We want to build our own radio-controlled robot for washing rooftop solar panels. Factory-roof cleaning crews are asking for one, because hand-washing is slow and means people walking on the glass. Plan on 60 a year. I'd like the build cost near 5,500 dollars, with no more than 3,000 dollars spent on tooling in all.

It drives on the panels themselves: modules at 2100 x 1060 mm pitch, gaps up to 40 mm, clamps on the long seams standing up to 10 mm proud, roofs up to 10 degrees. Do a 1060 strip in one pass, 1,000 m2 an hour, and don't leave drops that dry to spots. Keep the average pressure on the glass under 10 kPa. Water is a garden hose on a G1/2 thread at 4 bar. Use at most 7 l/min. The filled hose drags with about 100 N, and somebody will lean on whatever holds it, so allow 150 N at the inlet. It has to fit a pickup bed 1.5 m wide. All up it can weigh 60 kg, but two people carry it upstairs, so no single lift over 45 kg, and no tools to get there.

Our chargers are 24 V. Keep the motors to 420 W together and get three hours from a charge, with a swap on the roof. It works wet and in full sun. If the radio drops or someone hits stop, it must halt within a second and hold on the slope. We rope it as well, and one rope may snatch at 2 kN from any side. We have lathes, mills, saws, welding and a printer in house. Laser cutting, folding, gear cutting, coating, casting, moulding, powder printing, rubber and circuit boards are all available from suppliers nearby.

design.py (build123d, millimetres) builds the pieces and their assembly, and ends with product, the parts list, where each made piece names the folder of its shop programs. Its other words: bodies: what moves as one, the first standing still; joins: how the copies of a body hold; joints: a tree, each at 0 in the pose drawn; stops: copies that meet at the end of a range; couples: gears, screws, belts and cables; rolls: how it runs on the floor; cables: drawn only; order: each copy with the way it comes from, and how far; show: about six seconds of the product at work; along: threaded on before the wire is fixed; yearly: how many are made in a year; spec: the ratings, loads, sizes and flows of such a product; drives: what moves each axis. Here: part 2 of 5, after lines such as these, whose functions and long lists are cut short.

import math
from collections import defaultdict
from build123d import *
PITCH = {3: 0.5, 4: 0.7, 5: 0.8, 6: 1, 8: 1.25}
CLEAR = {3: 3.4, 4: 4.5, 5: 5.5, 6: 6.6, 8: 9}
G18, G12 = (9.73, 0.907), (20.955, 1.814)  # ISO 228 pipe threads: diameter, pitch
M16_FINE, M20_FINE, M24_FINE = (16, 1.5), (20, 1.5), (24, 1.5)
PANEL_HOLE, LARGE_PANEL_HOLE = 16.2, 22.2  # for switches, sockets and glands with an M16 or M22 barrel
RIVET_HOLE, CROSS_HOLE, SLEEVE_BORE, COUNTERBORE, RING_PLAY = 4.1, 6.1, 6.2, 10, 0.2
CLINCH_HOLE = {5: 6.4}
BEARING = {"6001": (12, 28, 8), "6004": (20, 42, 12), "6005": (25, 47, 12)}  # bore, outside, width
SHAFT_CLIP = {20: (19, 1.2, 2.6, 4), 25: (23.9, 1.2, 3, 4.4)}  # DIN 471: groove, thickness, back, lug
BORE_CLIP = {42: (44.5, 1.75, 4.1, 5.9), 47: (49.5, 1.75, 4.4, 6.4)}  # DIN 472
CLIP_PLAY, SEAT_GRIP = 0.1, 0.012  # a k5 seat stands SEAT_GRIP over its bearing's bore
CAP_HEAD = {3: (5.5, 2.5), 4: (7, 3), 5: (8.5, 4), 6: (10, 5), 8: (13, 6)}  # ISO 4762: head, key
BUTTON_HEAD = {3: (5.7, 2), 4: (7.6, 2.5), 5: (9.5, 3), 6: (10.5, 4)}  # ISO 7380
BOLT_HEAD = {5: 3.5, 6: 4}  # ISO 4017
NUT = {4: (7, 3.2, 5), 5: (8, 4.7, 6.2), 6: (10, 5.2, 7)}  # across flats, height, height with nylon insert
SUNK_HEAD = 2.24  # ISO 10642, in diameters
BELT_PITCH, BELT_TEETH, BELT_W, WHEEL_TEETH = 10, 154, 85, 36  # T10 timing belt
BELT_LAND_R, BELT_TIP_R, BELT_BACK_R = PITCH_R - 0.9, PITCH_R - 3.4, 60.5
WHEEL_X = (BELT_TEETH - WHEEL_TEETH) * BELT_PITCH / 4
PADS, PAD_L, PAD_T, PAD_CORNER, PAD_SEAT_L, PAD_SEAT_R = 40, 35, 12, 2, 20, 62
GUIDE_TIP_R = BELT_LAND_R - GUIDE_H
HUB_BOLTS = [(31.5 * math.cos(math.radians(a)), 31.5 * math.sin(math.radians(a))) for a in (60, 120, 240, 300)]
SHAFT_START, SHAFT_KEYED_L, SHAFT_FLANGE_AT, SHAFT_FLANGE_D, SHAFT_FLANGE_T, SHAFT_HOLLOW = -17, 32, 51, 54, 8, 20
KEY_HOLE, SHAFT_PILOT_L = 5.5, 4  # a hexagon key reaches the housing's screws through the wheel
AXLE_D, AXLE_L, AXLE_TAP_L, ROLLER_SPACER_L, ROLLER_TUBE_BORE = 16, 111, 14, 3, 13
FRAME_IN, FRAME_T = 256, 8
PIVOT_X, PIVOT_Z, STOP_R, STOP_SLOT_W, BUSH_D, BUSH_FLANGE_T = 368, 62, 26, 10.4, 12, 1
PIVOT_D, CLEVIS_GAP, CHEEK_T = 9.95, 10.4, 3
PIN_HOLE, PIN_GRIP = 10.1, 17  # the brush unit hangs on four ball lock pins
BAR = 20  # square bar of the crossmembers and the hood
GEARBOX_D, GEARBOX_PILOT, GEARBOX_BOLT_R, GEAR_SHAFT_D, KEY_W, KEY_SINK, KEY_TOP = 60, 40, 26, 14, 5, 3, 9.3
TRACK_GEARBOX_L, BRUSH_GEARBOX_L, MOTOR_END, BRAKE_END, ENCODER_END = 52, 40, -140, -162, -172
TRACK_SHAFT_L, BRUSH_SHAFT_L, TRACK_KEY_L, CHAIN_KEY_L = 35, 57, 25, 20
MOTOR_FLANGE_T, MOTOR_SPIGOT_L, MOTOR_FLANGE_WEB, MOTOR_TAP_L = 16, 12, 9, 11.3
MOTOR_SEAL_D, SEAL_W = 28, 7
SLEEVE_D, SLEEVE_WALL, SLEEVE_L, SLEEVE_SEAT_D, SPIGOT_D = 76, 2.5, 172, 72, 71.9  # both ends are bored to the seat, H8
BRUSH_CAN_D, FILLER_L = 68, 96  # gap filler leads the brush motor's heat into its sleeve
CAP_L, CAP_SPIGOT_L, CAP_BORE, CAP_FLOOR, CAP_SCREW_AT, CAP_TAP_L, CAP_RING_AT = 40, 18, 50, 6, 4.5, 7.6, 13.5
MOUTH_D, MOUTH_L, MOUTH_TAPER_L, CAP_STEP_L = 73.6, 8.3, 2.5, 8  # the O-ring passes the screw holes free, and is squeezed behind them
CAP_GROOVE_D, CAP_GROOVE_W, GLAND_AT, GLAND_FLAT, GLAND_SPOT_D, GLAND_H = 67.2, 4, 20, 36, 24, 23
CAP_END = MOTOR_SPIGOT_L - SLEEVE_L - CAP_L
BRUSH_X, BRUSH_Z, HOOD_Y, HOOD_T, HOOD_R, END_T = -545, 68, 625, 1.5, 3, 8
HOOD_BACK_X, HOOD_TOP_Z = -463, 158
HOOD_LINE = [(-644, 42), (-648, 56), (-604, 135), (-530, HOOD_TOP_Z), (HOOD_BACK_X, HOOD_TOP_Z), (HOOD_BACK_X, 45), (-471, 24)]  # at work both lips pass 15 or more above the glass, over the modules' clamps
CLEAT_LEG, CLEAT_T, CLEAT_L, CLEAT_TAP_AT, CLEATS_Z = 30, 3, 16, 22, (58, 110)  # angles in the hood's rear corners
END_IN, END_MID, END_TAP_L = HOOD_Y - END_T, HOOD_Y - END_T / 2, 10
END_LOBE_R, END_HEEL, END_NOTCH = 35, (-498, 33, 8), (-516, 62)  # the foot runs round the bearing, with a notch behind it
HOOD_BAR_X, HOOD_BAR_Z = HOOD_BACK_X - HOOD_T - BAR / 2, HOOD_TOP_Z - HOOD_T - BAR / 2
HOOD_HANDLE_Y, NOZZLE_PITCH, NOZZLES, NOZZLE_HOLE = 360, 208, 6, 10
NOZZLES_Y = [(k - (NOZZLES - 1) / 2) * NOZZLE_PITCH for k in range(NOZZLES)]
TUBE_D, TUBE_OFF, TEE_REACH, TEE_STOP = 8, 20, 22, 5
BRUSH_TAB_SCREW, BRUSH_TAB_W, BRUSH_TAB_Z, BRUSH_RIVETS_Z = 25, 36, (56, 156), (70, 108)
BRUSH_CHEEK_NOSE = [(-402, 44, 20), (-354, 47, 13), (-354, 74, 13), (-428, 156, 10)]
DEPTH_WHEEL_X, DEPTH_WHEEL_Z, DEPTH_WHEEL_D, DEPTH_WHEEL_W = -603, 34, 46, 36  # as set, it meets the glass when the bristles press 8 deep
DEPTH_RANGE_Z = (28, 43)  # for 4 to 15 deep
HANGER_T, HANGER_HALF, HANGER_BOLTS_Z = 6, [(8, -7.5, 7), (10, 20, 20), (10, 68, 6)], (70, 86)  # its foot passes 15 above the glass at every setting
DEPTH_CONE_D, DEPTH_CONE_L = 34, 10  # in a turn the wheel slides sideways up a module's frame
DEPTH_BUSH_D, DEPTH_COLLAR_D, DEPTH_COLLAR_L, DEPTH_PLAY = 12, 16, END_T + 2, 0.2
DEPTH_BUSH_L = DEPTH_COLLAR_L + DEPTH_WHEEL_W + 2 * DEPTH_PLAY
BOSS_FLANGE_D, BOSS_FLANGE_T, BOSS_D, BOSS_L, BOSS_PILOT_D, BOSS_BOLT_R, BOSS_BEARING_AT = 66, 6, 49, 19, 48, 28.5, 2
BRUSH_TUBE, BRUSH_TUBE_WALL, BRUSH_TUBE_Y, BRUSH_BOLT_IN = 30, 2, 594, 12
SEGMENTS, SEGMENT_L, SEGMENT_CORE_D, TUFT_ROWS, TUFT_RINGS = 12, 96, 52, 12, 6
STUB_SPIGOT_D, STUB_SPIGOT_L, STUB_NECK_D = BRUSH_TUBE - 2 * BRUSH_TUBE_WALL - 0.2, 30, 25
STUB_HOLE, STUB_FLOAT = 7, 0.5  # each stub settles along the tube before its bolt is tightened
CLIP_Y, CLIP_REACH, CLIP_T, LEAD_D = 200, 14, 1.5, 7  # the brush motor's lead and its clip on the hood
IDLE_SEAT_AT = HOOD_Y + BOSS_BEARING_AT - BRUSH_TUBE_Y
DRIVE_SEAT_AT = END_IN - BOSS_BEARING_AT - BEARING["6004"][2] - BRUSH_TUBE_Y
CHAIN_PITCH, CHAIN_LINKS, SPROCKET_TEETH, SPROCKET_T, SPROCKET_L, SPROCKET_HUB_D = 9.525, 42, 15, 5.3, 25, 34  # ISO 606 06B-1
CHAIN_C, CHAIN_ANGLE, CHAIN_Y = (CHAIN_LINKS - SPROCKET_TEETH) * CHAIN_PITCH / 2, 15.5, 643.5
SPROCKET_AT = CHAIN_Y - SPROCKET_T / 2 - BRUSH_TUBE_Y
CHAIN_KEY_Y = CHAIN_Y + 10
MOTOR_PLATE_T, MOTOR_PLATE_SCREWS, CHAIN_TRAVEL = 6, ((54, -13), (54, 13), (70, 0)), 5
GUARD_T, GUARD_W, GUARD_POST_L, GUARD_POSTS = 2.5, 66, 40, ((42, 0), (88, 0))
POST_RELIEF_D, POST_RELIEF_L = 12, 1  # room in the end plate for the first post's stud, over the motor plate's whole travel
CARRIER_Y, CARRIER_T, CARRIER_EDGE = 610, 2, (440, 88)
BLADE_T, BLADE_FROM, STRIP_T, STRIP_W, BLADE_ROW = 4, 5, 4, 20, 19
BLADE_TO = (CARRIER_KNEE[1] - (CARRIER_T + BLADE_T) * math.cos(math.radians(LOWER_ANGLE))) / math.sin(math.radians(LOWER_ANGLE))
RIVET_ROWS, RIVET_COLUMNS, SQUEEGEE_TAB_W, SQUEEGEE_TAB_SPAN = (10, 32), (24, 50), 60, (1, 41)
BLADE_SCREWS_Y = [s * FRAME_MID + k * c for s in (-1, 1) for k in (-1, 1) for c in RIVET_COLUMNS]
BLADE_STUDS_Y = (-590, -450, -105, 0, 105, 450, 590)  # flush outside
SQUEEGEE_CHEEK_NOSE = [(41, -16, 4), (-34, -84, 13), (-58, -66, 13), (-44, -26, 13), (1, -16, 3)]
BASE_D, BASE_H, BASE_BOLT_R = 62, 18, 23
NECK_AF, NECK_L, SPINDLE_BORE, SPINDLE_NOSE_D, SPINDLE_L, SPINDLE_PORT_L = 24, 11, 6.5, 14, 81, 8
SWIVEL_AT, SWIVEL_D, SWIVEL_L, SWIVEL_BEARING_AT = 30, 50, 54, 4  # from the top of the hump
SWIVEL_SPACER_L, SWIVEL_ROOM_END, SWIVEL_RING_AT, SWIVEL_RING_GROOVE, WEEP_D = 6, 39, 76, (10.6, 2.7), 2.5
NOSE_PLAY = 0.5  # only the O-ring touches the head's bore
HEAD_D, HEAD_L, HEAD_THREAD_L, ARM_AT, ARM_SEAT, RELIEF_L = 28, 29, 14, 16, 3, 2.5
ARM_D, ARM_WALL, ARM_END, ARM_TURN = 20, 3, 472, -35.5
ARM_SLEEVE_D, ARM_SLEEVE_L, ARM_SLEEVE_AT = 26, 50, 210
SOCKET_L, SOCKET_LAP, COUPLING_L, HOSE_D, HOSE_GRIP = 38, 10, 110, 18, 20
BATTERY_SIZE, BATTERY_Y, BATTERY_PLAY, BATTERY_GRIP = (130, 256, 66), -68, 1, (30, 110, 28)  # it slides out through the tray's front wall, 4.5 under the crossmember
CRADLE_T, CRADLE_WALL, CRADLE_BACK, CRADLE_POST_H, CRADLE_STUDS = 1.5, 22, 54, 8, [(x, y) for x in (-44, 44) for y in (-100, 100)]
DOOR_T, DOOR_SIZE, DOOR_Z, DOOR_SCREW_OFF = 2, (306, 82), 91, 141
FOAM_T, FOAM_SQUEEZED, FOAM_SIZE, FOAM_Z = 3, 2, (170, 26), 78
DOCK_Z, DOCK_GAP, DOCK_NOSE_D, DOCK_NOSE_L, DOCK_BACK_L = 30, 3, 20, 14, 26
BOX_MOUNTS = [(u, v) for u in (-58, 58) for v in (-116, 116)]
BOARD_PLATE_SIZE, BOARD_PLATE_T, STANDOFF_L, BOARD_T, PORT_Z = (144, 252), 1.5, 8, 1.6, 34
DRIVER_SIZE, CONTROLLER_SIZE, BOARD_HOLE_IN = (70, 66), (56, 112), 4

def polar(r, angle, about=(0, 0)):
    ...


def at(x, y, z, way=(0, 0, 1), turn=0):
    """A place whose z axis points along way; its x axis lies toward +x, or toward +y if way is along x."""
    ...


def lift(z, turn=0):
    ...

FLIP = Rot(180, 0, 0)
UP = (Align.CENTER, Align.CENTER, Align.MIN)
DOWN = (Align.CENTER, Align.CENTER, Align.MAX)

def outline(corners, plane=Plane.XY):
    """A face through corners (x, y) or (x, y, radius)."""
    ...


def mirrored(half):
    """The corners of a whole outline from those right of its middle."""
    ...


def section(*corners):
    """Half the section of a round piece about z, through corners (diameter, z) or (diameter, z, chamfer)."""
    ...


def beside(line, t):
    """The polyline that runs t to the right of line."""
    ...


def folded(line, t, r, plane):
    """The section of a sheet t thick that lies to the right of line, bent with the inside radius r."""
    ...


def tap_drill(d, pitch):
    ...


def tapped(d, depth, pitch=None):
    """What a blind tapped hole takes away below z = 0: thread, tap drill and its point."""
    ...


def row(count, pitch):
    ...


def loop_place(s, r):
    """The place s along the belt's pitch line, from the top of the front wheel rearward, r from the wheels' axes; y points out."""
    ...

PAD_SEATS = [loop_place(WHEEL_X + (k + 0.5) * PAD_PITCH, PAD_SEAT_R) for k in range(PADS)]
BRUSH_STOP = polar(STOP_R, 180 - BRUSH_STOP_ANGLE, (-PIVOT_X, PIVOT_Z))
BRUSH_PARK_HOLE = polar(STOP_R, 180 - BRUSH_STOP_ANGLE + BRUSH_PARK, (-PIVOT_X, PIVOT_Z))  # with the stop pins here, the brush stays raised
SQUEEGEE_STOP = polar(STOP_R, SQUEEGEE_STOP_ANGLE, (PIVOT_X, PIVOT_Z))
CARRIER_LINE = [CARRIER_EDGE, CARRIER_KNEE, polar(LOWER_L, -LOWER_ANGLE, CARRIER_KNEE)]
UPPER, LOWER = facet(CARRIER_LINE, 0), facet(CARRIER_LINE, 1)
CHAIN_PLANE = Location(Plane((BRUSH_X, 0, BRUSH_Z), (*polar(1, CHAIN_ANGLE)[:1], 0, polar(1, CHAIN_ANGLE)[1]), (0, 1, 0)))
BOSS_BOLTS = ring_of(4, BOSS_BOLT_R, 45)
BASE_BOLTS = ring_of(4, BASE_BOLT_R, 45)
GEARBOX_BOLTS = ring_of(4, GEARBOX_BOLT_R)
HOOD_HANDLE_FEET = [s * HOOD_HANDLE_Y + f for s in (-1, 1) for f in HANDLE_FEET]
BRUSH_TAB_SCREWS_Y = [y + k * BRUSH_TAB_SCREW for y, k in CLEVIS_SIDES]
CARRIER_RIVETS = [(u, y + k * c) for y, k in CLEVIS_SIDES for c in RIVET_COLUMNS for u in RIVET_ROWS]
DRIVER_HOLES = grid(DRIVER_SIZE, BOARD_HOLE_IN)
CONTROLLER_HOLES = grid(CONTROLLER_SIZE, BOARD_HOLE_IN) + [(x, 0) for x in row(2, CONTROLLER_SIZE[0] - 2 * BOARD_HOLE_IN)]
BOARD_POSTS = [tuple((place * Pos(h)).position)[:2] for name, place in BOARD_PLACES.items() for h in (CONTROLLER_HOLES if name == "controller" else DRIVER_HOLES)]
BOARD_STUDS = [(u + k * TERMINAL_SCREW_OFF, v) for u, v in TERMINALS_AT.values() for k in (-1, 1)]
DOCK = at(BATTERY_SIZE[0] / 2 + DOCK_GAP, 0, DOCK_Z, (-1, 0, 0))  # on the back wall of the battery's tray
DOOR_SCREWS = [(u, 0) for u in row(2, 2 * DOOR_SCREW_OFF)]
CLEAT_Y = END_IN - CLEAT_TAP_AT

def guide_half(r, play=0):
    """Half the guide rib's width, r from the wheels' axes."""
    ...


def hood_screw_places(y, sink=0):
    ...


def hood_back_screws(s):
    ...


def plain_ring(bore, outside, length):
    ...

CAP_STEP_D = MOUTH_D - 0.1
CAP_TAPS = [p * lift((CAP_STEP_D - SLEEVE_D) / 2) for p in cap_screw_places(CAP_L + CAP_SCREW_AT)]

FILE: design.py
def make_motor_cap():
    end, ring = CAP_L + CAP_SPIGOT_L, CAP_L + CAP_RING_AT
    low, high = ring - CAP_GROOVE_W / 2, ring + CAP_GROOVE_W / 2
    with BuildPart() as cap:
        revolve(section((0, 0), (SLEEVE_D, 0, 2), (SLEEVE_D, CAP_L), (CAP_STEP_D, CAP_L), (CAP_STEP_D, CAP_L + CAP_STEP_L, 0.4), (SPIGOT_D, CAP_L + CAP_STEP_L), (SPIGOT_D, low), (CAP_GROOVE_D, low),
                        (CAP_GROOVE_D, high), (SPIGOT_D, high), (SPIGOT_D, end, 0.8), (CAP_BORE, end, 0.5), (CAP_BORE, CAP_FLOOR), (0, CAP_FLOOR)), Axis.Z)
        with Locations(at(-GLAND_FLAT, 0, GLAND_AT, (-1, 0, 0))):  # spot face and M16 x 1.5 thread of the cable gland
            Cylinder(GLAND_SPOT_D / 2, 5, align=UP, mode=Mode.SUBTRACT)
            Hole(M16_FINE[0] / 2, 15)
        with Locations(*CAP_TAPS):
            add(tapped(3, CAP_TAP_L), mode=Mode.SUBTRACT)
    return cap.part


# ================================================================ brush unit
def make_hood():
    with BuildPart() as hood:
        extrude(folded(HOOD_LINE, HOOD_T, HOOD_R, Plane.XZ), HOOD_Y, both=True)
        back = lambda spots: [at(HOOD_BACK_X, y, z, (1, 0, 0)) for y, z in spots]
        for d, places in ((CLEAR[4], [p for s in (-1, 1) for p in hood_screw_places(s * END_MID) + hood_back_screws(s)]),
                          (CLEAR[6], [at(HOOD_BAR_X, y, HOOD_TOP_Z) for y in HOOD_HANDLE_FEET]),
                          (NOZZLE_HOLE, back([(y, HOOD_BAR_Z) for y in NOZZLES_Y])),
                          (CLEAR[5], [*back([(y, HOOD_BAR_Z) for y in BRUSH_TAB_SCREWS_Y]), at(HOOD_BAR_X, CLIP_Y, HOOD_TOP_Z)]),
                          (RIVET_HOLE, back([(y, z) for y in BRUSH_TAB_SCREWS_Y for z in BRUSH_RIVETS_Z]))):
            with Locations(*places):
                Hole(d / 2, 2 * HOOD_T)
    return hood.part


HOOD_BAR_ENDS = [at(0, s * END_IN, 0, (0, s, 0)) for s in (-1, 1)]


def make_hood_bar():
    """Stiffens the hood and carries its handles, arms and nozzles"""
    with BuildPart() as bar:
        with BuildSketch(Plane.XZ):
            RectangleRounded(BAR, BAR, HOOD_R)
        extrude(amount=END_IN, both=True)
        with Locations(*HOOD_BAR_ENDS):
            add(tapped(6, AXLE_TAP_L), mode=Mode.SUBTRACT)
        with Locations(*[(0, y) for y in HOOD_HANDLE_FEET]):
            Hole(CLEAR[6] / 2)
        with Locations((0, CLIP_Y)):
            Hole(5 / 2)
        for d, spots in ((G18[0], NOZZLES_Y), (5, BRUSH_TAB_SCREWS_Y), (4, (-CLEAT_Y, CLEAT_Y))):  # G1/8 ports; M5; M4
            with Locations(*[at(0, y, 0, (1, 0, 0)) for y in spots]):
                Hole(d / 2)
    return bar.part


END_FRAME = Location(Plane.XZ).inverse()
END_TAPS = [END_FRAME * p for p in hood_screw_places(0, HOOD_T)]
END_PLATE_TAPS = [(END_FRAME * CHAIN_PLANE * Pos(p)).position for p in MOTOR_PLATE_SCREWS]
END_SINKS = [at(HOOD_BAR_X, z, s * END_T / 2, (0, 0, s)) for z in CLEATS_Z for s in (-1, 1)]  # on both faces, so that one plate serves either end
POST_RELIEF = END_FRAME * CHAIN_PLANE * Pos(*GUARD_POSTS[0], END_T / 2)


def make_end_plate():
    """x and y are the robot's x and z; it lies evenly about z = 0."""
    *inside, (x5, z5), (x6, z6) = beside(HOOD_LINE, HOOD_T)
    heel, toe = END_HEEL[1], inside[0][1]
    corners = [(*inside[0], 8), *[(*p, HOOD_R + 1) for p in (*inside[1:], (x5, z5))], (x5 + (x6 - x5) * (z5 - heel) / (z5 - z6), heel, 3), END_HEEL, END_NOTCH, (BRUSH_X, toe)]
    with BuildPart() as plate:
        with BuildSketch() as face:
            add(outline(corners))
            with Locations((BRUSH_X, BRUSH_Z)):
                Circle(END_LOBE_R)
            for near, radius in ((END_NOTCH, 2), ((BRUSH_X - END_LOBE_R, toe), 10)):
                fillet(face.vertices().sort_by_distance((*near, 0))[0], radius)
            with Locations((DEPTH_WHEEL_X, sum(DEPTH_RANGE_Z) / 2)):  # the depth wheel's bush slides in this notch
                SlotCenterToCenter(DEPTH_RANGE_Z[1] - DEPTH_RANGE_Z[0], DEPTH_COLLAR_D + 1, rotation=90, mode=Mode.SUBTRACT)
        extrude(amount=END_T / 2, both=True)
        with Locations((BRUSH_X, BRUSH_Z)):
            Hole(BOSS_PILOT_D / 2 + 0.1)
            with Locations(*BOSS_BOLTS):
                Hole(4 / 2)
        with Locations((HOOD_BAR_X, HOOD_BAR_Z)):
            Hole(CLEAR[6] / 2)
        with Locations(*END_SINKS):
            CounterSinkHole(CLEAR[4] / 2, SUNK_HEAD * 4 / 2, END_T, counter_sink_angle=90)
        with Locations(*END_PLATE_TAPS, *[(DEPTH_WHEEL_X, z) for z in HANGER_BOLTS_Z]):
            Hole(6 / 2)
        with Locations(*END_TAPS):
            add(tapped(4, END_TAP_L), mode=Mode.SUBTRACT)
        with Locations(POST_RELIEF):
            Hole(POST_RELIEF_D / 2, POST_RELIEF_L)
        with Locations(POST_RELIEF * lift(-POST_RELIEF_L)):  # the drill's point
            Cone(0, POST_RELIEF_D / 2, 0.3 * POST_RELIEF_D, align=DOWN, mode=Mode.SUBTRACT)
    return plate.part


CLEAT_TAPS = [at(0, CLEAT_TAP_AT, 0, (-1, 0, 0)), at(BAR / 2, 0, 0, (0, -1, 0))]


def make_hood_cleat():
    """Joins the hood's back to an end plate"""
    with BuildPart() as cleat:
        with BuildSketch():
            Rectangle(CLEAT_LEG, CLEAT_T, align=Align.MIN)
            Rectangle(CLEAT_T, CLEAT_LEG, align=Align.MIN)
        extrude(amount=CLEAT_L / 2, both=True)
        with Locations(*CLEAT_TAPS):
            Hole(4 / 2, CLEAT_T)
    return cleat.part


def make_brush_cheek():
    """One side of the fork that straddles a side frame's nose; the frame's middle is y = 0."""
    near, start = CLEVIS_GAP / 2, HOOD_BACK_X + 2 * CHEEK_T
    low, high = BRUSH_TAB_Z
    with BuildPart() as cheek:
        extrude(folded([(HOOD_BACK_X, BRUSH_TAB_W), (HOOD_BACK_X, near), (start + 1, near)][::-1], CHEEK_T, CHEEK_T, Plane.XY.offset(low)), high - low, dir=(0, 0, 1))
        extrude(outline([(start + 1, low), (start + 12, low), *BRUSH_CHEEK_NOSE, (start + 1, high)], Plane.XZ.offset(-near)), CHEEK_T, dir=(0, 1, 0))
        with Locations(*[at(x, near, z, (0, -1, 0)) for x, z in ((-PIVOT_X, PIVOT_Z), BRUSH_STOP, BRUSH_PARK_HOLE)]):
            Hole(PIN_HOLE / 2, CHEEK_T)
        with Locations(at(HOOD_BACK_X + TUBE_OFF, near, HOOD_BAR_Z, (0, -1, 0))):
            Hole(TUBE_D / 2 + 1, CHEEK_T)
        for d, heights in ((CLEAR[5], [HOOD_BAR_Z]), (RIVET_HOLE, BRUSH_RIVETS_Z)):
            with Locations(*[at(HOOD_BACK_X, BRUSH_TAB_SCREW, z, (-1, 0, 0)) for z in heights]):
                Hole(d / 2, CHEEK_T)
    return cheek.part


def make_brush_cheek_mirrored():
    with BuildPart() as cheek:
        add(mirror(make_brush_cheek(), Plane.XZ, mode=Mode.PRIVATE))
    return cheek.part


def make_brush_housing():
    """Seat for a 6004 bearing and its DIN 472 circlip."""
    _, seat, width = BEARING["6004"]
    groove, thick, *_ = BORE_CLIP[seat]
    pilot, start, end = BOSS_PILOT_D - 0.1, BOSS_BEARING_AT, BOSS_BEARING_AT + width
    with BuildPart() as housing:
        revolve(section((seat, -4, 0.5), (pilot, -4, 0.5), (pilot, 0), (BOSS_FLANGE_D, 0, 0.5), (BOSS_FLANGE_D, BOSS_FLANGE_T, 0.5), (BOSS_D, BOSS_FLANGE_T), (BOSS_D, BOSS_L, 3), (30, BOSS_L, 0.5),
                        (30, end + 1), (36, end + 1), (36, end), (seat, end), (seat, start), (groove, start), (groove, start - thick - CLIP_PLAY), (seat, start - thick - CLIP_PLAY)), Axis.Z)
        with Locations(*BOSS_BOLTS):
            Hole(CLEAR[4] / 2)
    return housing.part


def make_brush_tube():
    with BuildPart() as tube:
        with BuildSketch():
            Rectangle(BRUSH_TUBE, BRUSH_TUBE)
            offset(amount=-BRUSH_TUBE_WALL, mode=Mode.SUBTRACT)
        extrude(amount=BRUSH_TUBE_Y, both=True)
        with Locations(*[at(0, 0, s * (BRUSH_TUBE_Y - BRUSH_BOLT_IN), (0, 1, 0)) for s in (-1, 1)]):
            Hole(CROSS_HOLE / 2)
    return tube.part

STUB_SEAT = BEARING["6004"][0] + SEAT_GRIP


def stub_shaft(seat_at, *end):
    """A brush stub from its spigot to its bearing's shoulder, then the corners of its end; z = 0 is the tube's end."""
    spigot, seat = STUB_SPIGOT_D, STUB_SEAT
    with BuildPart() as stub:
        revolve(section((0, -STUB_SPIGOT_L), (spigot, -STUB_SPIGOT_L, 1), (spigot, STUB_FLOAT), (BRUSH_TUBE - 1, STUB_FLOAT), (BRUSH_TUBE - 1, 3, 0.5), (STUB_NECK_D, 3), (STUB_NECK_D, seat_at, 0.3), (seat, seat_at), *end), Axis.Z)
        with Locations(at(0, 0, -BRUSH_BOLT_IN, (0, 1, 0))):
            Hole(STUB_HOLE / 2)
    return stub.part


def make_idle_stub():
    bore, _, width = BEARING["6004"]
    seat, (groove, thick, *_) = STUB_SEAT, SHAFT_CLIP[bore]
    clip = IDLE_SEAT_AT + width
    return stub_shaft(IDLE_SEAT_AT, (seat, clip), (groove, clip), (groove, clip + thick + CLIP_PLAY), (seat, clip + thick + CLIP_PLAY), (seat, clip + 4, 0.6), (0, clip + 4))


def make_drive_stub():
    """Ends in a 14 mm seat with a DIN 6885 keyway for the sprocket"""
    seat, d, end = STUB_SEAT, GEAR_SHAFT_D - 0.02, SPROCKET_AT + SPROCKET_L
    with BuildPart() as stub:
        add(stub_shaft(DRIVE_SEAT_AT, (seat, SPROCKET_AT, 0.8), (d, SPROCKET_AT), (d, end, 0.6), (0, end)))
        with BuildSketch(Plane((GEAR_SHAFT_D / 2 - KEY_SINK, 0, CHAIN_KEY_Y - BRUSH_TUBE_Y), (0, 0, 1), (1, 0, 0))):
            SlotOverall(CHAIN_KEY_L, KEY_W)
        extrude(amount=KEY_W, mode=Mode.SUBTRACT)
    return stub.part


BRUSH_MOTOR_BOLTS = [(CHAIN_C - v, u) for u, v in HUB_BOLTS]


def chain_case_outline():
    """x runs from the brush's axis to the motor's."""
    half = [(0, GUARD_W / 2), (CHAIN_C / 2, GUARD_W / 2, 30), (CHAIN_C - 30, SLEEVE_D / 2, 30), (CHAIN_C + SLEEVE_D / 2, SLEEVE_D / 2, 10)]
    with BuildSketch() as face:
        add(outline([(x, -y, *r) for x, y, *r in half] + half[::-1]))
        Circle(GUARD_W / 2)
    return face.sketch


def make_motor_plate():
    """Carries the brush motor; its slots tension the chain."""
    with BuildPart() as plate:
        with BuildSketch():
            add(chain_case_outline())
            SlotCenterToCenter(CHAIN_TRAVEL, 24, mode=Mode.SUBTRACT)
            with Locations(*MOTOR_PLATE_SCREWS):
                SlotCenterToCenter(CHAIN_TRAVEL, CLEAR[6], mode=Mode.SUBTRACT)
        extrude(amount=MOTOR_PLATE_T, dir=(0, 0, 1))
        for d, spots in ((20, [(CHAIN_C, 0)]), (CLEAR[5], BRUSH_MOTOR_BOLTS), (5, GUARD_POSTS)):
            with Locations(*spots):
                Hole(d / 2)
    return plate.part


def make_chain_guard():
    """A closed cup that its screws draw down on the motor plate; z = 0 is the inside of its lid"""
    with BuildPart() as guard:
        extrude(chain_case_outline().moved(lift(-GUARD_POST_L)), GUARD_POST_L + GUARD_T, dir=(0, 0, 1))
        fillet(guard.faces().sort_by(Axis.Z)[-1].edges(), GUARD_T)
        with BuildSketch():
            add(chain_case_outline())
            offset(amount=-GUARD_T)
        extrude(amount=GUARD_POST_L, dir=(0, 0, -1), mode=Mode.SUBTRACT)
        with Locations(*GUARD_POSTS):
            Hole(CLEAR[5] / 2)
    return guard.part


def make_depth_wheel():
    with BuildPart() as wheel:
        revolve(section((DEPTH_BUSH_D, 0, 0.5), (DEPTH_CONE_D, 0), (DEPTH_WHEEL_D, DEPTH_CONE_L), (DEPTH_WHEEL_D, DEPTH_WHEEL_W - DEPTH_CONE_L), (DEPTH_CONE_D, DEPTH_WHEEL_W),
                        (DEPTH_BUSH_D, DEPTH_WHEEL_W, 0.5)), Axis.Z)
    return wheel.part


def make_depth_wheel_bush():
    d = DEPTH_BUSH_D - 0.1
    with BuildPart() as bush:
        revolve(section((SLEEVE_BORE, 0), (DEPTH_COLLAR_D, 0, 0.3), (DEPTH_COLLAR_D, DEPTH_COLLAR_L, 0.3), (d, DEPTH_COLLAR_L), (d, DEPTH_BUSH_L, 0.4), (SLEEVE_BORE, DEPTH_BUSH_L)), Axis.Z)
    return bush.part


def make_depth_wheel_hanger():
    """Clamped inside an end plate; the wheel's axle is its origin, so its foot goes up and down with the wheel"""
    low, high = HANGER_BOLTS_Z[0] - DEPTH_RANGE_Z[1], HANGER_BOLTS_Z[1] - DEPTH_RANGE_Z[0]
    with BuildPart() as hanger:
        with BuildSketch():
            add(outline(mirrored(HANGER_HALF)))
            with Locations((0, (low + high) / 2)):
                SlotCenterToCenter(high - low, CLEAR[6], rotation=90, mode=Mode.SUBTRACT)
        extrude(amount=HANGER_T, dir=(0, 0, 1))
        Hole(SLEEVE_BORE / 2)
    return hanger.part


# ================================================================ squeegee
def make_squeegee_carrier():
    with BuildPart() as carrier:
        extrude(folded(CARRIER_LINE, CARRIER_T, CARRIER_T, Plane.XZ), CARRIER_Y, both=True)
        for d, places in ((RIVET_HOLE, [UPPER * Pos(p) for p in CARRIER_RIVETS]), (CLEAR[4], [LOWER * Pos(BLADE_ROW, y) for y in BLADE_SCREWS_Y]), (4, [LOWER * Pos(BLADE_ROW, y) for y in BLADE_STUDS_Y])):
            with Locations(*places):
                Hole(d / 2, 2 * CARRIER_T)
    return carrier.part


def punched_strip(start, end, t):
    with BuildPart() as strip:
        with BuildSketch():
            with Locations(((start + end) / 2, 0)):
                Rectangle(end - start, 2 * CARRIER_Y)
            with Locations(*[(BLADE_ROW, y) for y in (*BLADE_SCREWS_Y, *BLADE_STUDS_Y)]):
                Circle(CLEAR[4] / 2, mode=Mode.SUBTRACT)
        extrude(amount=t)
    return strip.part


def make_squeegee_blade():
    """EPDM, Shore A55."""
    return punched_strip(BLADE_FROM, BLADE_TO, BLADE_T)


def make_clamp_strip():
    """Clamps the blade; in steel, so that the floating squeegee presses with 10 N a metre"""
    return punched_strip(BLADE_ROW - STRIP_W / 2, BLADE_ROW + STRIP_W / 2, STRIP_T)


def make_squeegee_cheek():
    """One side of the fork that straddles a side frame's tail; x runs down the carrier's upper facet, and the frame's middle is y = 0."""
    near, top, (first, last) = CLEVIS_GAP / 2, -CARRIER_T, SQUEEGEE_TAB_SPAN
    start = top - 2 * CHEEK_T - 1
    with BuildPart() as cheek:
        extrude(folded([(near, start), (near, top), (SQUEEGEE_TAB_W, top)], CHEEK_T, CHEEK_T, Plane.YZ.offset(first)), last - first, dir=(1, 0, 0))
        extrude(outline([(last, start), *SQUEEGEE_CHEEK_NOSE, (first, start)], Plane.XZ.offset(-near)), CHEEK_T, dir=(0, 1, 0))
        with Locations(*[UPPER.inverse() * at(x, near, z, (0, -1, 0)) for x, z in ((PIVOT_X, PIVOT_Z), SQUEEGEE_STOP)]):
            Hole(6.3 / 2, CHEEK_T)
        with Locations(*[(u, y, top) for u in RIVET_ROWS for y in RIVET_COLUMNS]):
            Hole(RIVET_HOLE / 2, CHEEK_T)
    return cheek.part


def make_squeegee_cheek_mirrored():
    with BuildPart() as cheek:
        add(mirror(make_squeegee_cheek(), Plane.XZ, mode=Mode.PRIVATE))
    return cheek.part


# ================================================================ swivel and hose arm
def make_swivel_base():
    with BuildPart() as base:
        revolve(section((M20_FINE[0], 0), (BASE_D, 0, 0.5), (BASE_D, BASE_H, 1.5), (M20_FINE[0], BASE_H)), Axis.Z)
        with Locations(*BASE_BOLTS):
            Hole(CLEAR[5] / 2)
    return base.part


def relief(d, pitch):
    return d - 1.5 * pitch


SWIVEL_STACK = 2 * BEARING["6004"][2] + SWIVEL_SPACER_L


def make_swivel_spindle():
    """From hexagon bar: M20 x 1.5 below with a G1/8 port in it, seats for two 6004 bearings, and an O-ring on its nose."""
    bore = BEARING["6004"][0]
    seat, (groove, thick, *_) = bore + SEAT_GRIP, SHAFT_CLIP[bore]
    first = SWIVEL_AT + SWIVEL_BEARING_AT
    clip, nose, (ring_d, ring_w) = first + SWIVEL_STACK, SPINDLE_NOSE_D - NOSE_PLAY, SWIVEL_RING_GROOVE
    low, high, neck, thread, root = SWIVEL_RING_AT - ring_w / 2, SWIVEL_RING_AT + ring_w / 2, BASE_H + NECK_L, M20_FINE[0], relief(*M20_FINE)
    with BuildPart() as spindle:
        revolve(section((SPINDLE_BORE, 0), (thread, 0, 1), (thread, BASE_H - RELIEF_L), (root, BASE_H - RELIEF_L), (root, BASE_H), (NECK_AF - 0.5, BASE_H), (NECK_AF - 0.5, neck), (NECK_AF - 0.2, neck), (NECK_AF - 0.2, first), (seat, first),
                        (seat, clip), (groove, clip), (groove, clip + thick + CLIP_PLAY), (seat, clip + thick + CLIP_PLAY), (seat, clip + 4, 0.5), (nose, clip + 4),
                        (nose, low), (ring_d, low), (ring_d, high), (nose, high), (nose, SPINDLE_L, 0.6), (SPINDLE_BORE, SPINDLE_L)), Axis.Z)
        with BuildSketch(Plane.XY.offset(BASE_H)):
            RegularPolygon(NECK_AF / 2, 6, major_radius=False)
            Circle(SPINDLE_BORE / 2, mode=Mode.SUBTRACT)
        extrude(amount=NECK_L)
        with Locations(FLIP):
            add(tapped(G18[0], SPINDLE_PORT_L, G18[1]), mode=Mode.SUBTRACT)
    return spindle.part


def make_swivel_inner_spacer():
    return plain_ring(BEARING["6004"][0] + RING_PLAY, 25, SWIVEL_SPACER_L)


def make_swivel_outer_spacer():
    return plain_ring(37, BEARING["6004"][1] - RING_PLAY, SWIVEL_SPACER_L)


WEEP_HOLE = at(-SWIVEL_D / 2, 0, SWIVEL_ROOM_END - 2.5, (-1, 0, 0))


def make_swivel_body():
    """Seat for two 6004 bearings and a DIN 472 circlip, M24 x 1.5 above; the supply water does not wet it."""
    seat = BEARING["6004"][1]
    groove, thick, *_ = BORE_CLIP[seat]
    start, end = SWIVEL_BEARING_AT, SWIVEL_BEARING_AT + SWIVEL_STACK
    with BuildPart() as body:
        revolve(section((seat, 0, 0.5), (SWIVEL_D, 0, 1), (SWIVEL_D, SWIVEL_L, 2), (M24_FINE[0], SWIVEL_L), (M24_FINE[0], SWIVEL_ROOM_END),
                        (36, SWIVEL_ROOM_END), (36, end), (seat, end), (seat, start), (groove, start), (groove, start - thick - CLIP_PLAY), (seat, start - thick - CLIP_PLAY)), Axis.Z)
        with Locations(WEEP_HOLE):  # lets water that passes the O-ring out above the bearings
            Hole(WEEP_D / 2, 10)
    return body.part


HEAD_BORE, HEAD_BORE_TOP, HEAD_SEAL_END = 9, ARM_AT + 5, -1


def make_arm_head():
    """M24 x 1.5 below, round the bore in which the spindle's O-ring runs; the arm is welded into its side."""
    thread, root = M24_FINE[0], relief(*M24_FINE)
    with BuildPart() as head:
        revolve(section((SPINDLE_NOSE_D, -HEAD_THREAD_L, 1), (thread, -HEAD_THREAD_L, 1), (thread, -RELIEF_L), (root, -RELIEF_L), (root, 0), (HEAD_D, 0, 0.5), (HEAD_D, HEAD_L, 2), (0, HEAD_L),
                        (0, HEAD_BORE_TOP + 0.3 * HEAD_BORE), (HEAD_BORE, HEAD_BORE_TOP), (HEAD_BORE, HEAD_SEAL_END), (SPINDLE_NOSE_D, HEAD_SEAL_END)), Axis.Z)
        with Locations(at(ARM_SEAT, 0, ARM_AT, (1, 0, 0))):
            Cylinder(ARM_D / 2 + 0.05, HEAD_D, align=UP, mode=Mode.SUBTRACT)
    return head.part


def make_arm_tube():
    with BuildPart() as tube:
        with BuildSketch():
            Circle(ARM_D / 2)
            Circle(ARM_D / 2 - ARM_WALL, mode=Mode.SUBTRACT)
        extrude(amount=ARM_END - ARM_SEAT)
    return tube.part


def make_arm_sleeve():
    """Stiffens the middle of the arm, where a hand takes it."""
    with BuildPart() as sleeve:
        revolve(section((ARM_D + 0.2, 0, 0.4), (ARM_SLEEVE_D, 0, 1), (ARM_SLEEVE_D, ARM_SLEEVE_L, 1), (ARM_D + 0.2, ARM_SLEEVE_L, 0.4)), Axis.Z)
    return sleeve.part


SOCKET_TAP_L = 16


def make_arm_socket():
    """The water inlet, G1/2."""
    core, port, bore = tap_drill(*G12), SOCKET_L - SOCKET_TAP_L, ARM_D - 2 * ARM_WALL
    with BuildPart() as socket:
        revolve(section((ARM_D + 0.1, 0, 0.4), (HEAD_D, 0, 0.5), (HEAD_D, SOCKET_L, 0.5), (G12[0], SOCKET_L), (G12[0], port), (core, port), (core, port - 4), (bore, port - 4), (bore, SOCKET_LAP), (ARM_D + 0.1, SOCKET_LAP)), Axis.Z)
    return socket.part


# ================================================================ battery holder and control box
def make_battery_tray():
    """Guides the battery on to its plug; the origin is the middle of the battery's underside."""
    half, front, back = BATTERY_SIZE[1] / 2 + BATTERY_PLAY / 2 + CRADLE_T, 1 - BATTERY_SIZE[0] / 2, BATTERY_SIZE[0] / 2 + DOCK_GAP + CRADLE_T
    side_end = back - 4 * CRADLE_T
    with BuildPart() as tray:
        sides = [(half, CRADLE_WALL), (half, -CRADLE_T), (-half, -CRADLE_T), (-half, CRADLE_WALL)]
        extrude(folded(sides, CRADLE_T, CRADLE_T, Plane.YZ.offset(front)), side_end - front, dir=(1, 0, 0))
        extrude(folded([(back, CRADLE_BACK), (back, -CRADLE_T), (front, -CRADLE_T)], CRADLE_T, CRADLE_T, Plane.XZ), half - 2 * CRADLE_T, both=True)
        with Locations(*CRADLE_STUDS):
            Hole(4 / 2)
        with Locations(DOCK):
            Hole(LARGE_PANEL_HOLE / 2, CRADLE_T)
    return tray.part


def make_battery_door():
    with BuildPart() as door:
        with BuildSketch():
            RectangleRounded(*DOOR_SIZE, 6)
        extrude(amount=DOOR_T)
        with Locations(*DOOR_SCREWS):
            Hole(CLEAR[5] / 2)
    return door.part


def make_battery_pad():
    """Closed-cell EPDM foam."""
    with BuildPart() as pad:
        with BuildSketch():
            RectangleRounded(*FOAM_SIZE, 3)
        extrude(amount=FOAM_T)
    return pad.part


def make_board_plate():
    with BuildPart() as plate:
        with BuildSketch():
            RectangleRounded(*BOARD_PLATE_SIZE, 10)
        extrude(amount=BOARD_PLATE_T)
        for d, spots in ((CLEAR[4], BOX_MOUNTS), (4.2, BOARD_POSTS), (4, BOARD_STUDS)):
            with Locations(*spots):
                Hole(d / 2)
    return plate.part


def bare_board(size, holes):
    with BuildPart() as board:
        with BuildSketch():
            Rectangle(*size)
            with Locations(*holes):
                Circle(3.2 / 2, mode=Mode.SUBTRACT)
        extrude(amount=BOARD_T)
    return board.part


def make_driver_board():
    """A fused four-quadrant H-bridge, 24 V, 16 A at peak, that trips at 30 A, with outputs for a motor and its brake."""
    return bare_board(DRIVER_SIZE, DRIVER_HOLES)


def make_controller_board():
    return bare_board(CONTROLLER_SIZE, CONTROLLER_HOLES)


# ================================================================ bought: fasteners
def hexagon(across_flats, z, height):
    with BuildPart() as prism:
        with BuildSketch(Plane.XY.offset(z)):
            RegularPolygon(across_flats / 2, 6, major_radius=False)
        extrude(amount=height)
    return prism.part


def shank(d, length):
    return (0, -length), (d, -length, 0.6 * PITCH[d]), (d, 0)


def make_cap_screw(d, length):
    head, key = CAP_HEAD[d]
    with BuildPart() as screw:
        revolve(section(*shank(d, length), (head, 0), (head, d, d / 10), (0, d)), Axis.Z)
        add(hexagon(key, 0.45 * d, d), mode=Mode.SUBTRACT)
    return screw.part


def make_button_screw(d, length):
    (head, key), height = BUTTON_HEAD[d], 0.55 * d
    with BuildPart() as screw:
        with BuildSketch(Plane.XZ):
            with BuildLine():
                Polyline((0.6 * key, height), (0, height), (0, -length), (d / 2, -length), (d / 2, 0), (head / 2, 0), (head / 2, 0.15 * height))
                RadiusArc((head / 2, 0.15 * height), (0.6 * key, height), -0.55 * head)
            make_face()
        revolve(axis=Axis.Z)
        add(hexagon(key, 0.3 * height, d), mode=Mode.SUBTRACT)
    return screw.part


def make_sunk_screw(d, length):
    with BuildPart() as screw:
        revolve(section(*shank(d, length)[:2], (d, -0.62 * d), (SUNK_HEAD * d, 0), (0, 0)), Axis.Z)
        add(hexagon(BUTTON_HEAD[d][1], -0.4 * d, d), mode=Mode.SUBTRACT)
    return screw.part


def make_bolt(d, length):
    with BuildPart() as bolt:
        revolve(section(*shank(d, length), (0, 0)), Axis.Z)
        add(hexagon(NUT[d][0], 0, BOLT_HEAD[d]))
    return bolt.part


def make_set_screw(d, length):
    with BuildPart() as screw:
        revolve(section(*shank(d, length), (0, 0)), Axis.Z)
        add(hexagon(d / 2, -0.6 * d, d), mode=Mode.SUBTRACT)
    return screw.part


def make_nut(d, across_flats, height):
    with BuildPart() as nut:
        add(hexagon(across_flats, 0, height))
        Hole(d / 2)
    return nut.part


def make_lock_nut(d):
    across_flats, height, top = NUT[d]
    with BuildPart() as nut:
        add(hexagon(across_flats, 0, height))
        revolve(section((0, 0), (0.94 * across_flats, 0), (0.94 * across_flats, top, 0.5), (0, top)), Axis.Z)
        Hole(d / 2)
    return nut.part


def make_ring(bore, outside, height):
    with BuildPart() as ring:
        revolve(section((bore, 0), (outside, 0), (outside, height), (bore, height)), Axis.Z)
    return ring.part


def make_clinch_nut(d, outside):
    with BuildPart() as nut:
        revolve(section((d, -0.9), (CLINCH_HOLE[d], -0.9), (CLINCH_HOLE[d], 0), (outside, 0), (outside, 2), (d, 2)), Axis.Z)
    return nut.part


def make_stud(d, length):
    with BuildPart() as stud:
        revolve(section((0, 0), (d, 0), (d, length, 0.4), (0, length)), Axis.Z)
    return stud.part


def make_thumb_screw():
    """DIN 464, M5 x 8."""
    with BuildPart() as screw:
        revolve(section(*shank(5, 8), (10, 0), (10, 7.5), (20, 7.5, 0.5), (20, 11.5, 0.5), (0, 11.5)), Axis.Z)
    return screw.part


EYE_THREAD_L, EYE_BODY_D, EYE_BODY_Z, EYE_BUSH_D, EYE_BAIL_D, EYE_BAIL_R, EYE_BAIL_L = 17, 25, (2, 18), 13, 9.5, 18, 35


def make_rope_eye_screw():
    """The screw, bush and washer of an M8 swivel hoist ring."""
    (low, high), (head, key) = EYE_BODY_Z, CAP_HEAD[8]
    top = high + low
    with BuildPart() as screw:
        revolve(section(*shank(8, EYE_THREAD_L), (EYE_BODY_D, 0), (EYE_BODY_D, low), (EYE_BUSH_D, low), (EYE_BUSH_D, high), (EYE_BODY_D, high), (EYE_BODY_D, top), (head, top), (head, top + 8, 0.8), (0, top + 8)), Axis.Z)
        add(hexagon(key, top + 3.6, 8), mode=Mode.SUBTRACT)
    return screw.part


def make_rope_eye():
    """It turns into the rope's pull. Its bail also tilts through 180 degrees, and is drawn laid flat, in one with the body"""
    low, high = EYE_BODY_Z
    middle, r = Plane.XY.offset((low + high) / 2), EYE_BAIL_R
    with BuildPart() as eye:
        with BuildLine(middle) as path:
            Line((6, r), (-EYE_BAIL_L, r))
            RadiusArc((-EYE_BAIL_L, r), (-EYE_BAIL_L, -r), -r)
            Line((-EYE_BAIL_L, -r), (6, -r))
        with BuildSketch(Plane(path.line @ 0, z_dir=path.line % 0)):
            Circle(EYE_BAIL_D / 2)
        sweep(path=path.line)
        with Locations(at(*middle.origin, (0, 1, 0))):
            Cylinder(7 / 2, 2 * r)
        with Locations(lift(low)):
            Cylinder(EYE_BODY_D / 2, high - low - 0.2, align=UP)
        Hole(EYE_BUSH_D / 2 + 0.1)
    return eye.part


def make_ball_lock_pin():
    """Its two balls lock until the button in its head is pressed; z = 0 is its shoulder."""
    tip, ball = -PIN_GRIP - 9, 3.4
    with BuildPart() as pin:
        revolve(section((0, tip), (PIVOT_D, tip, 1.5), (PIVOT_D, 0), (15, 0), (15, 3), (12, 6), (12, 16), (22, 20), (22, 24, 1), (8, 24), (8, 28, 0.5), (0, 28)), Axis.Z)
        with Locations(*[(0, s * (PIVOT_D / 2 + 0.7 - ball / 2), -PIN_GRIP - 1) for s in (-1, 1)]):
            Sphere(ball / 2)
    return pin.part


def make_guard_post():
    with BuildPart() as post:
        add(hexagon(NUT[5][0], 0, GUARD_POST_L))
        Cylinder(5 / 2, MOTOR_PLATE_T, align=DOWN)
        with Locations(lift(GUARD_POST_L)):
            Hole(5 / 2, 12)
    return post.part


def make_blind_rivet(grip):
    with BuildPart() as rivet:
        revolve(section((0, 0.5), (2.5, 0.5), (2.5, 1.7), (5.5, 1.4), (8.4, 0.6), (8.4, 0), (4, 0), (4, -grip), (5.8, -grip), (5.8, -grip - 2), (4.3, -grip - 4), (0, -grip - 4)), Axis.Z)
    return rivet.part


def make_key(length):
    """DIN 6885 A, in its place beside the axis of a 14 mm shaft."""
    with BuildPart() as key:
        with BuildSketch(Plane((GEAR_SHAFT_D / 2 - KEY_SINK, 0, 0), (0, 0, 1), (1, 0, 0))):
            SlotOverall(length, KEY_W)
        extrude(amount=KEY_W)
    return key.part


def make_shaft_clip(d):
    groove, thick, back, lug = SHAFT_CLIP[d]
    with BuildPart() as clip:
        with BuildSketch():
            with Locations((0, 0.2 * back)):
                Circle(groove / 2 + 0.8 * back)
            Rectangle(3 * lug, groove, align=(Align.CENTER, Align.MAX))
            Circle(groove / 2 + lug, mode=Mode.INTERSECT)
            Circle(groove / 2, mode=Mode.SUBTRACT)
            Rectangle(lug, groove, align=(Align.CENTER, Align.MAX), mode=Mode.SUBTRACT)
            with Locations(*[(x, -math.sqrt((groove / 2 + lug / 2) ** 2 - x**2)) for x in (-lug, lug)]):
                Circle(1, mode=Mode.SUBTRACT)
        extrude(amount=thick)
    return clip.part


def make_bore_clip(d):
    groove, thick, back, lug = BORE_CLIP[d]
    eyes = [polar(groove / 2 - 0.6 * lug, a) for a in (-72, -108)]
    with BuildPart() as clip:
        with BuildSketch():
            Circle(groove / 2)
            with Locations((0, -0.2 * back)):
                Circle(groove / 2 - 0.8 * back, mode=Mode.SUBTRACT)
            with Locations(*eyes):
                Circle(0.4 * lug)
                Circle(1.25, mode=Mode.SUBTRACT)
            Rectangle(1.1 * lug, groove, align=(Align.CENTER, Align.MAX), mode=Mode.SUBTRACT)
        extrude(amount=thick)
    return clip.part


# ================================================================ bought: bearings, seals and drive parts
def make_inner_ring(size):
    bore, outside, width = BEARING[size]
    with BuildPart() as ring:
        revolve(section((bore, 0, 0.3), (bore + 0.32 * (outside - bore), 0), (bore + 0.32 * (outside - bore), width), (bore, width, 0.3)), Axis.Z)
    return ring.part


def make_outer_ring(size):
    bore, outside, width = BEARING[size]
    shield = bore + 0.32 * (outside - bore) + 0.6
    with BuildPart() as ring:
        race = outside - 0.3 * (outside - bore)
        revolve(section((shield, 0.4), (race, 0.4), (race, 0), (outside, 0, 0.3), (outside, width, 0.3), (race, width), (race, width - 0.4), (shield, width - 0.4)), Axis.Z)
    return ring.part


def make_pivot_bush():
    with BuildPart() as bush:
        revolve(section((10, -FRAME_T / 2), (BUSH_D, -FRAME_T / 2, 0.4), (BUSH_D, 0), (18, 0), (18, BUSH_FLANGE_T), (10, BUSH_FLANGE_T, 0.3)), Axis.Z)
    return bush.part


def make_shaft_seal(d, outside):
    with BuildPart() as seal:
        revolve(section((d + 3, 0), (outside, 0, 0.6), (outside, SEAL_W, 0.6), (outside - 4.5, SEAL_W), (outside - 4.5, 2), (d + 4.5, 2), (d + 4.5, 6.6), (d + 3, 6.6), (d, 5), (d + 3, 2), (d, 0.7), (d, 0.3)), Axis.Z)
    return seal.part


def make_shaft_plug():
    with BuildPart() as plug:
        revolve(section((SHAFT_HOLLOW - 3, 0), (SHAFT_HOLLOW, 0, 0.5), (SHAFT_HOLLOW, SHAFT_PILOT_L), (0, SHAFT_PILOT_L), (0, SHAFT_PILOT_L - 1.5), (SHAFT_HOLLOW - 3, SHAFT_PILOT_L - 1.5)), Axis.Z)
    return plug.part


def make_o_ring(bore, cord):
    with BuildPart() as ring:
        Torus((bore + cord) / 2, cord / 2)
    return ring.part


def make_belt():
    """Polyurethane with steel cords; flat seats for the pads are welded to its back, and a guide rib runs between its teeth."""
    tooth = [(-2.65, BELT_LAND_R), (-1.74, BELT_TIP_R), (1.74, BELT_TIP_R), (2.65, BELT_LAND_R)]
    rib = [(2 * r, s * guide_half(r)) for r, s in ((GUIDE_TIP_R, -1), (BELT_LAND_R + 1, -1), (BELT_LAND_R + 1, 1), (GUIDE_TIP_R, 1))]
    with BuildPart() as bend:
        revolve(section(*rib), Axis.Z, 180)
    with BuildPart() as run:
        extrude(section(*rib), WHEEL_X, both=True)
    with BuildPart() as belt:
        with BuildSketch():
            SlotCenterToCenter(2 * WHEEL_X, 2 * BELT_BACK_R)
            with Locations(*PAD_SEATS):
                Rectangle(PAD_SEAT_L, 3, align=(Align.CENTER, Align.MAX))
            Polygon(*[(loop_place(k * BELT_PITCH, r) * Pos(u, 0)).position for k in range(BELT_TEETH) for u, r in tooth], align=None, mode=Mode.SUBTRACT)
        extrude(amount=BELT_W / 2, both=True)
        for x, s in ((WHEEL_X, 1), (-WHEEL_X, -1)):
            add(Pos(x, 0) * Rot(0, 0, -90 * s) * bend.part)
            add(Rot(0, 0, -90 * s) * run.part)
    return belt.part


CHAIN_R, CHAIN_ROLLER, CHAIN_PLATE_H, CHAIN_WIDTHS = CHAIN_PITCH / 2 / math.sin(math.pi / SPROCKET_TEETH), 6.35, 8.26, (5.72, 8.53, 10.7, 13.5)
SET_SCREW_AT = SPROCKET_L / 2


def make_sprocket():
    gap = [(CHAIN_R - 0.7, 3.1), (CHAIN_R + 3, 4.7)]
    with BuildPart() as sprocket:
        revolve(section((GEAR_SHAFT_D, -SPROCKET_T / 2, 0.5), (49.7, -SPROCKET_T / 2, 1), (49.7, SPROCKET_T / 2, 1), (SPROCKET_HUB_D, SPROCKET_T / 2), (SPROCKET_HUB_D, SPROCKET_L - SPROCKET_T / 2, 0.5), (GEAR_SHAFT_D, SPROCKET_L - SPROCKET_T / 2)), Axis.Z)
        with BuildSketch():
            with PolarLocations(CHAIN_R, SPROCKET_TEETH):
                Circle(0.505 * CHAIN_ROLLER)
            with PolarLocations(0, SPROCKET_TEETH):
                Polygon(*[(r, -w) for r, w in gap], *reversed(gap), align=None)
        extrude(amount=SPROCKET_T / 2, both=True, mode=Mode.SUBTRACT)
        with Locations((KEY_TOP / 2, 0)):
            Box(KEY_TOP, KEY_W, 2 * SPROCKET_L, mode=Mode.SUBTRACT)
        with Locations(at(0, 0, SET_SCREW_AT, (1, 0, 0))):
            Cylinder(5 / 2, SPROCKET_HUB_D, align=UP, mode=Mode.SUBTRACT)
    return sprocket.part


def chain_pin(k):
    """The k-th pin, clockwise from the top of the first sprocket."""
    side, k = divmod(k % CHAIN_LINKS, CHAIN_LINKS / 2)
    run = min(k * CHAIN_PITCH, CHAIN_C)
    pin = Vector(*polar(CHAIN_R, 90 - (k - run / CHAIN_PITCH) * 360 / SPROCKET_TEETH, (run, 0)))
    return Vector(CHAIN_C, 0) - pin if side else pin


def make_chain():
    pins = [chain_pin(k) for k in range(CHAIN_LINKS)]
    links = [Pos((p + q) / 2) * Rot(0, 0, math.degrees(math.atan2(q.Y - p.Y, q.X - p.X))) for p, q in zip(pins, pins[1:] + pins[:1])]
    inside, inner, outer, pin_l = CHAIN_WIDTHS
    with BuildPart() as chain:
        for plates, near, far in ((links[::2], inside, inner), (links[1::2], inner, outer)):
            with BuildSketch(Plane.XY.offset(near / 2), Plane.XY.offset(-far / 2)):
                with Locations(*plates):
                    SlotCenterToCenter(CHAIN_PITCH, CHAIN_PLATE_H - (0.4 if far == outer else 0))
            extrude(amount=(far - near) / 2)
        with Locations(*pins):
            Cylinder(CHAIN_ROLLER / 2, inside)
            Cylinder(3.28 / 2, pin_l)
    return chain.part


GEAR_SHAFT_IN, GEARBOX_TAP_L, MOTOR_TAIL_D, LEAD_AT, TERMINAL_HALF = 20, 10, 48, CAP_END + GLAND_AT, 8
CARRIER_D, CARRIER_END = 40, 26  # the planet carrier on the output shaft

TRACK_KEY_AT, BRUSH_MOTOR_Y = 21, HOOD_Y - MOTOR_FLANGE_T


def make_gearbox(length):
    bore = GEAR_SHAFT_D + 0.1
    with BuildPart() as gearbox:
        revolve(section((0, -length), (GEARBOX_D, -length, 0.5), (GEARBOX_D, 0, 0.5), (GEARBOX_PILOT, 0), (GEARBOX_PILOT, 3, 0.4), (bore, 3), (bore, -GEAR_SHAFT_IN), (CARRIER_D + 1, -GEAR_SHAFT_IN),
                        (CARRIER_D + 1, -CARRIER_END - 0.1), (0, -CARRIER_END - 0.1)), Axis.Z)
        with Locations(*GEARBOX_BOLTS):
            Hole(5 / 2, GEARBOX_TAP_L)
    return gearbox.part


def make_gearbox_shaft(length, key_at, key_l):
    with BuildPart() as shaft:
        revolve(section((0, -CARRIER_END), (CARRIER_D, -CARRIER_END), (CARRIER_D, -GEAR_SHAFT_IN), (GEAR_SHAFT_D, -GEAR_SHAFT_IN), (GEAR_SHAFT_D, length, 0.6), (0, length)), Axis.Z)
        with Locations(lift(key_at)):
            add(make_key(key_l), mode=Mode.SUBTRACT)
    return shaft.part


def make_track_motor():
    front = TRACK_GEARBOX_L
    with BuildPart() as can:
        revolve(section((0, -front), (GEARBOX_D, -front, 0.5), (GEARBOX_D, -front - 10), (GEARBOX_D - 2, -front - 10), (GEARBOX_D - 2, MOTOR_END + 14), (GEARBOX_D, MOTOR_END + 14), (GEARBOX_D, MOTOR_END, 1.5), (0, MOTOR_END)), Axis.Z)
    return can.part


def make_brush_motor():
    with BuildPart() as can:
        revolve(section((0, -BRUSH_GEARBOX_L), (BRUSH_CAN_D, -BRUSH_GEARBOX_L, 1.5), (BRUSH_CAN_D, MOTOR_END, 1.5), (0, MOTOR_END)), Axis.Z)
    return can.part


def make_brake():
    with BuildPart() as brake:
        revolve(section((0, MOTOR_END), (MOTOR_TAIL_D, MOTOR_END), (MOTOR_TAIL_D, MOTOR_END - 3), (40, MOTOR_END - 3), (40, MOTOR_END - 7), (MOTOR_TAIL_D, MOTOR_END - 7), (MOTOR_TAIL_D, BRAKE_END, 1), (0, BRAKE_END)), Axis.Z)
    return brake.part


def make_motor_tail(front, d):
    """An encoder, or an end cap with the carbon brushes and the thermal cut-out, and the terminal block behind it."""
    with BuildPart() as tail:
        revolve(section((0, front), (d, front), (d, ENCODER_END, 1), (0, ENCODER_END)), Axis.Z)
        with Locations(lift(ENCODER_END)):
            Box(2 * TERMINAL_HALF, 24, 15, align=DOWN)
    return tail.part


def make_brush_segment():
    """Tufts of 0.2 mm nylon in a moulded core, in twelve helical rows; each tuft is one solid"""
    pitch, tip = SEGMENT_L / TUFT_RINGS, 7
    with BuildPart() as tuft:
        for r, half in ((SEGMENT_CORE_D / 2 - 1, 3), (math.sqrt(BRUSH_Z**2 - tip**2), tip)):
            with BuildSketch(Plane.YZ.offset(r)):
                Rectangle(2 * half, 2 * half)
        loft(ruled=True)
    with BuildPart() as segment:
        with BuildSketch():
            Circle(SEGMENT_CORE_D / 2)
            Rectangle(BRUSH_TUBE + 0.3, BRUSH_TUBE + 0.3, mode=Mode.SUBTRACT)
        extrude(amount=SEGMENT_L / 2, both=True)
        with Locations(*[lift(z, (k + ring / TUFT_RINGS) * 360 / TUFT_ROWS) for ring, z in enumerate(row(TUFT_RINGS, pitch)) for k in range(TUFT_ROWS)]):
            add(tuft.part)
    return segment.part


# ================================================================ bought: water parts
FITTING_THREAD_L, FITTING_L, FITTING_BORE, COUPLING_THREAD_L, COUPLING_SEAL_T = 7.5, 21, 6, 14, 2.5


def make_branch_fitting(ways):
    """A push-in fitting on a G1/8 stud, with a tube port in each of the ways."""
    ports = [at(0, 0, TUBE_OFF, way) for way in ways]
    with BuildPart() as fitting:
        add(hexagon(13, 0, 5))
        revolve(section((0, -FITTING_THREAD_L), (G18[0], -FITTING_THREAD_L, 0.5), (G18[0], 5), (12, 5), (12, TUBE_OFF), (0, TUBE_OFF)), Axis.Z)
        with Locations(lift(TUBE_OFF)):
            Box(15, 15, 15)
        with Locations(*ports):
            add(revolve(section((0, 0), (14, 0), (14, TEE_REACH - 3), (10, TEE_REACH - 3), (10, TEE_REACH - 1.5), (12, TEE_REACH - 1.5), (12, TEE_REACH), (0, TEE_REACH)), Axis.Z, mode=Mode.PRIVATE))
        with Locations(*[p * lift(-FITTING_BORE / 2 + 0.5) for p in ports]):
            Cylinder(FITTING_BORE / 2 - 0.2, TEE_REACH, align=UP, mode=Mode.SUBTRACT)
        with Locations(*[p * lift(TEE_STOP) for p in ports]):
            Cylinder(TUBE_D / 2, TEE_REACH, align=UP, mode=Mode.SUBTRACT)
        with Locations(lift(TUBE_OFF + 3.5)):
            Cylinder(FITTING_BORE / 2, 2 * TUBE_OFF, align=DOWN, mode=Mode.SUBTRACT)
    return fitting.part


def make_straight_fitting():
    with BuildPart() as fitting:
        revolve(section((FITTING_BORE, -6), (G18[0], -6, 0.5), (G18[0], 0), (14, 0), (14, FITTING_L - 3), (10, FITTING_L - 3), (10, FITTING_L - 1.5), (12, FITTING_L - 1.5), (12, FITTING_L), (TUBE_D, FITTING_L), (TUBE_D, 3), (FITTING_BORE, 3)), Axis.Z)
    return fitting.part


def make_bulkhead():
    """Joins two tubes through a panel; its M16 x 1 barrel lies below z = 0."""
    with BuildPart() as union:
        revolve(section((TUBE_D, -BARREL_L), (12, -BARREL_L), (12, 6 - BARREL_L), (PANEL_NUT[0], 6 - BARREL_L, 0.5), (PANEL_NUT[0], 0), (19, 0), (19, 4, 0.5), (14, 4), (14, 13), (12, 13), (12, 16),
                        (TUBE_D, 16), (TUBE_D, 0), (FITTING_BORE, 0), (FITTING_BORE, -4), (TUBE_D, -4)), Axis.Z)
    return union.part


def make_nozzle():
    """A vee across its tip spreads the jet along x as a flat fan."""
    with BuildPart() as nozzle:
        add(hexagon(13, 0, 5))
        revolve(section((0, -6), (G18[0], -6, 0.5), (G18[0], 5), (9, 5), (9, 8, 1), (0, 8)), Axis.Z)
        revolve(section((0, -6), (5, -6), (5, 4), (0.9, 5.5), (0.9, 8), (0, 8)), Axis.Z, mode=Mode.SUBTRACT)
        extrude(outline([(0, 6), (0.9, 8.5), (-0.9, 8.5)], Plane.YZ), 5, both=True, mode=Mode.SUBTRACT)
    return nozzle.part


def make_coupling():
    with BuildPart() as coupling:
        add(hexagon(27, 0, 12))
        revolve(section((0, -COUPLING_THREAD_L), (G12[0], -COUPLING_THREAD_L, 1), (G12[0], 12), (24, 12), (24, 20), (30, 20, 1), (30, 46, 1), (19, 46), (19, 56), (25, 56, 1), (25, 70, 1), (22, 70), (22, 84),
                        (24, 84, 0.5), (24, COUPLING_L, 1), (0, COUPLING_L)), Axis.Z)
        with Locations(lift(COUPLING_L)):
            CounterBoreHole(HEAD_BORE / 2, HOSE_D / 2, HOSE_GRIP)
    return coupling.part


# ================================================================ bought: electrical parts
GLAND_THREAD_L, BARREL_L, REAR_FLANGE_T = 8, 20, 3
SOCKET_BACK_L, SOCKET_BARREL_L, SOCKET_NOSE_L, SOCKET_WALL, CODING_H, PLUG_RING_AT, CABLE_PLUG_L = 18, 10, 10, 1.5, 0.8, 3, 34
PANEL_NUT, LARGE_PANEL_NUT, GLAND_NUT = (16, 19, 2.5), (22, 25, 3), (16, 20, 5)  # thread, across flats, height


def make_gland():
    with BuildPart() as gland:
        add(hexagon(19, 0, 5))
        add(hexagon(19, 8, 9))
        revolve(section((0, -GLAND_THREAD_L), (M16_FINE[0], -GLAND_THREAD_L, 0.8), (M16_FINE[0], 17), (18.5, 17), (18.5, GLAND_H, 3.5), (0, GLAND_H)), Axis.Z)
        Hole(LEAD_D / 2 + 0.1)
    return gland.part
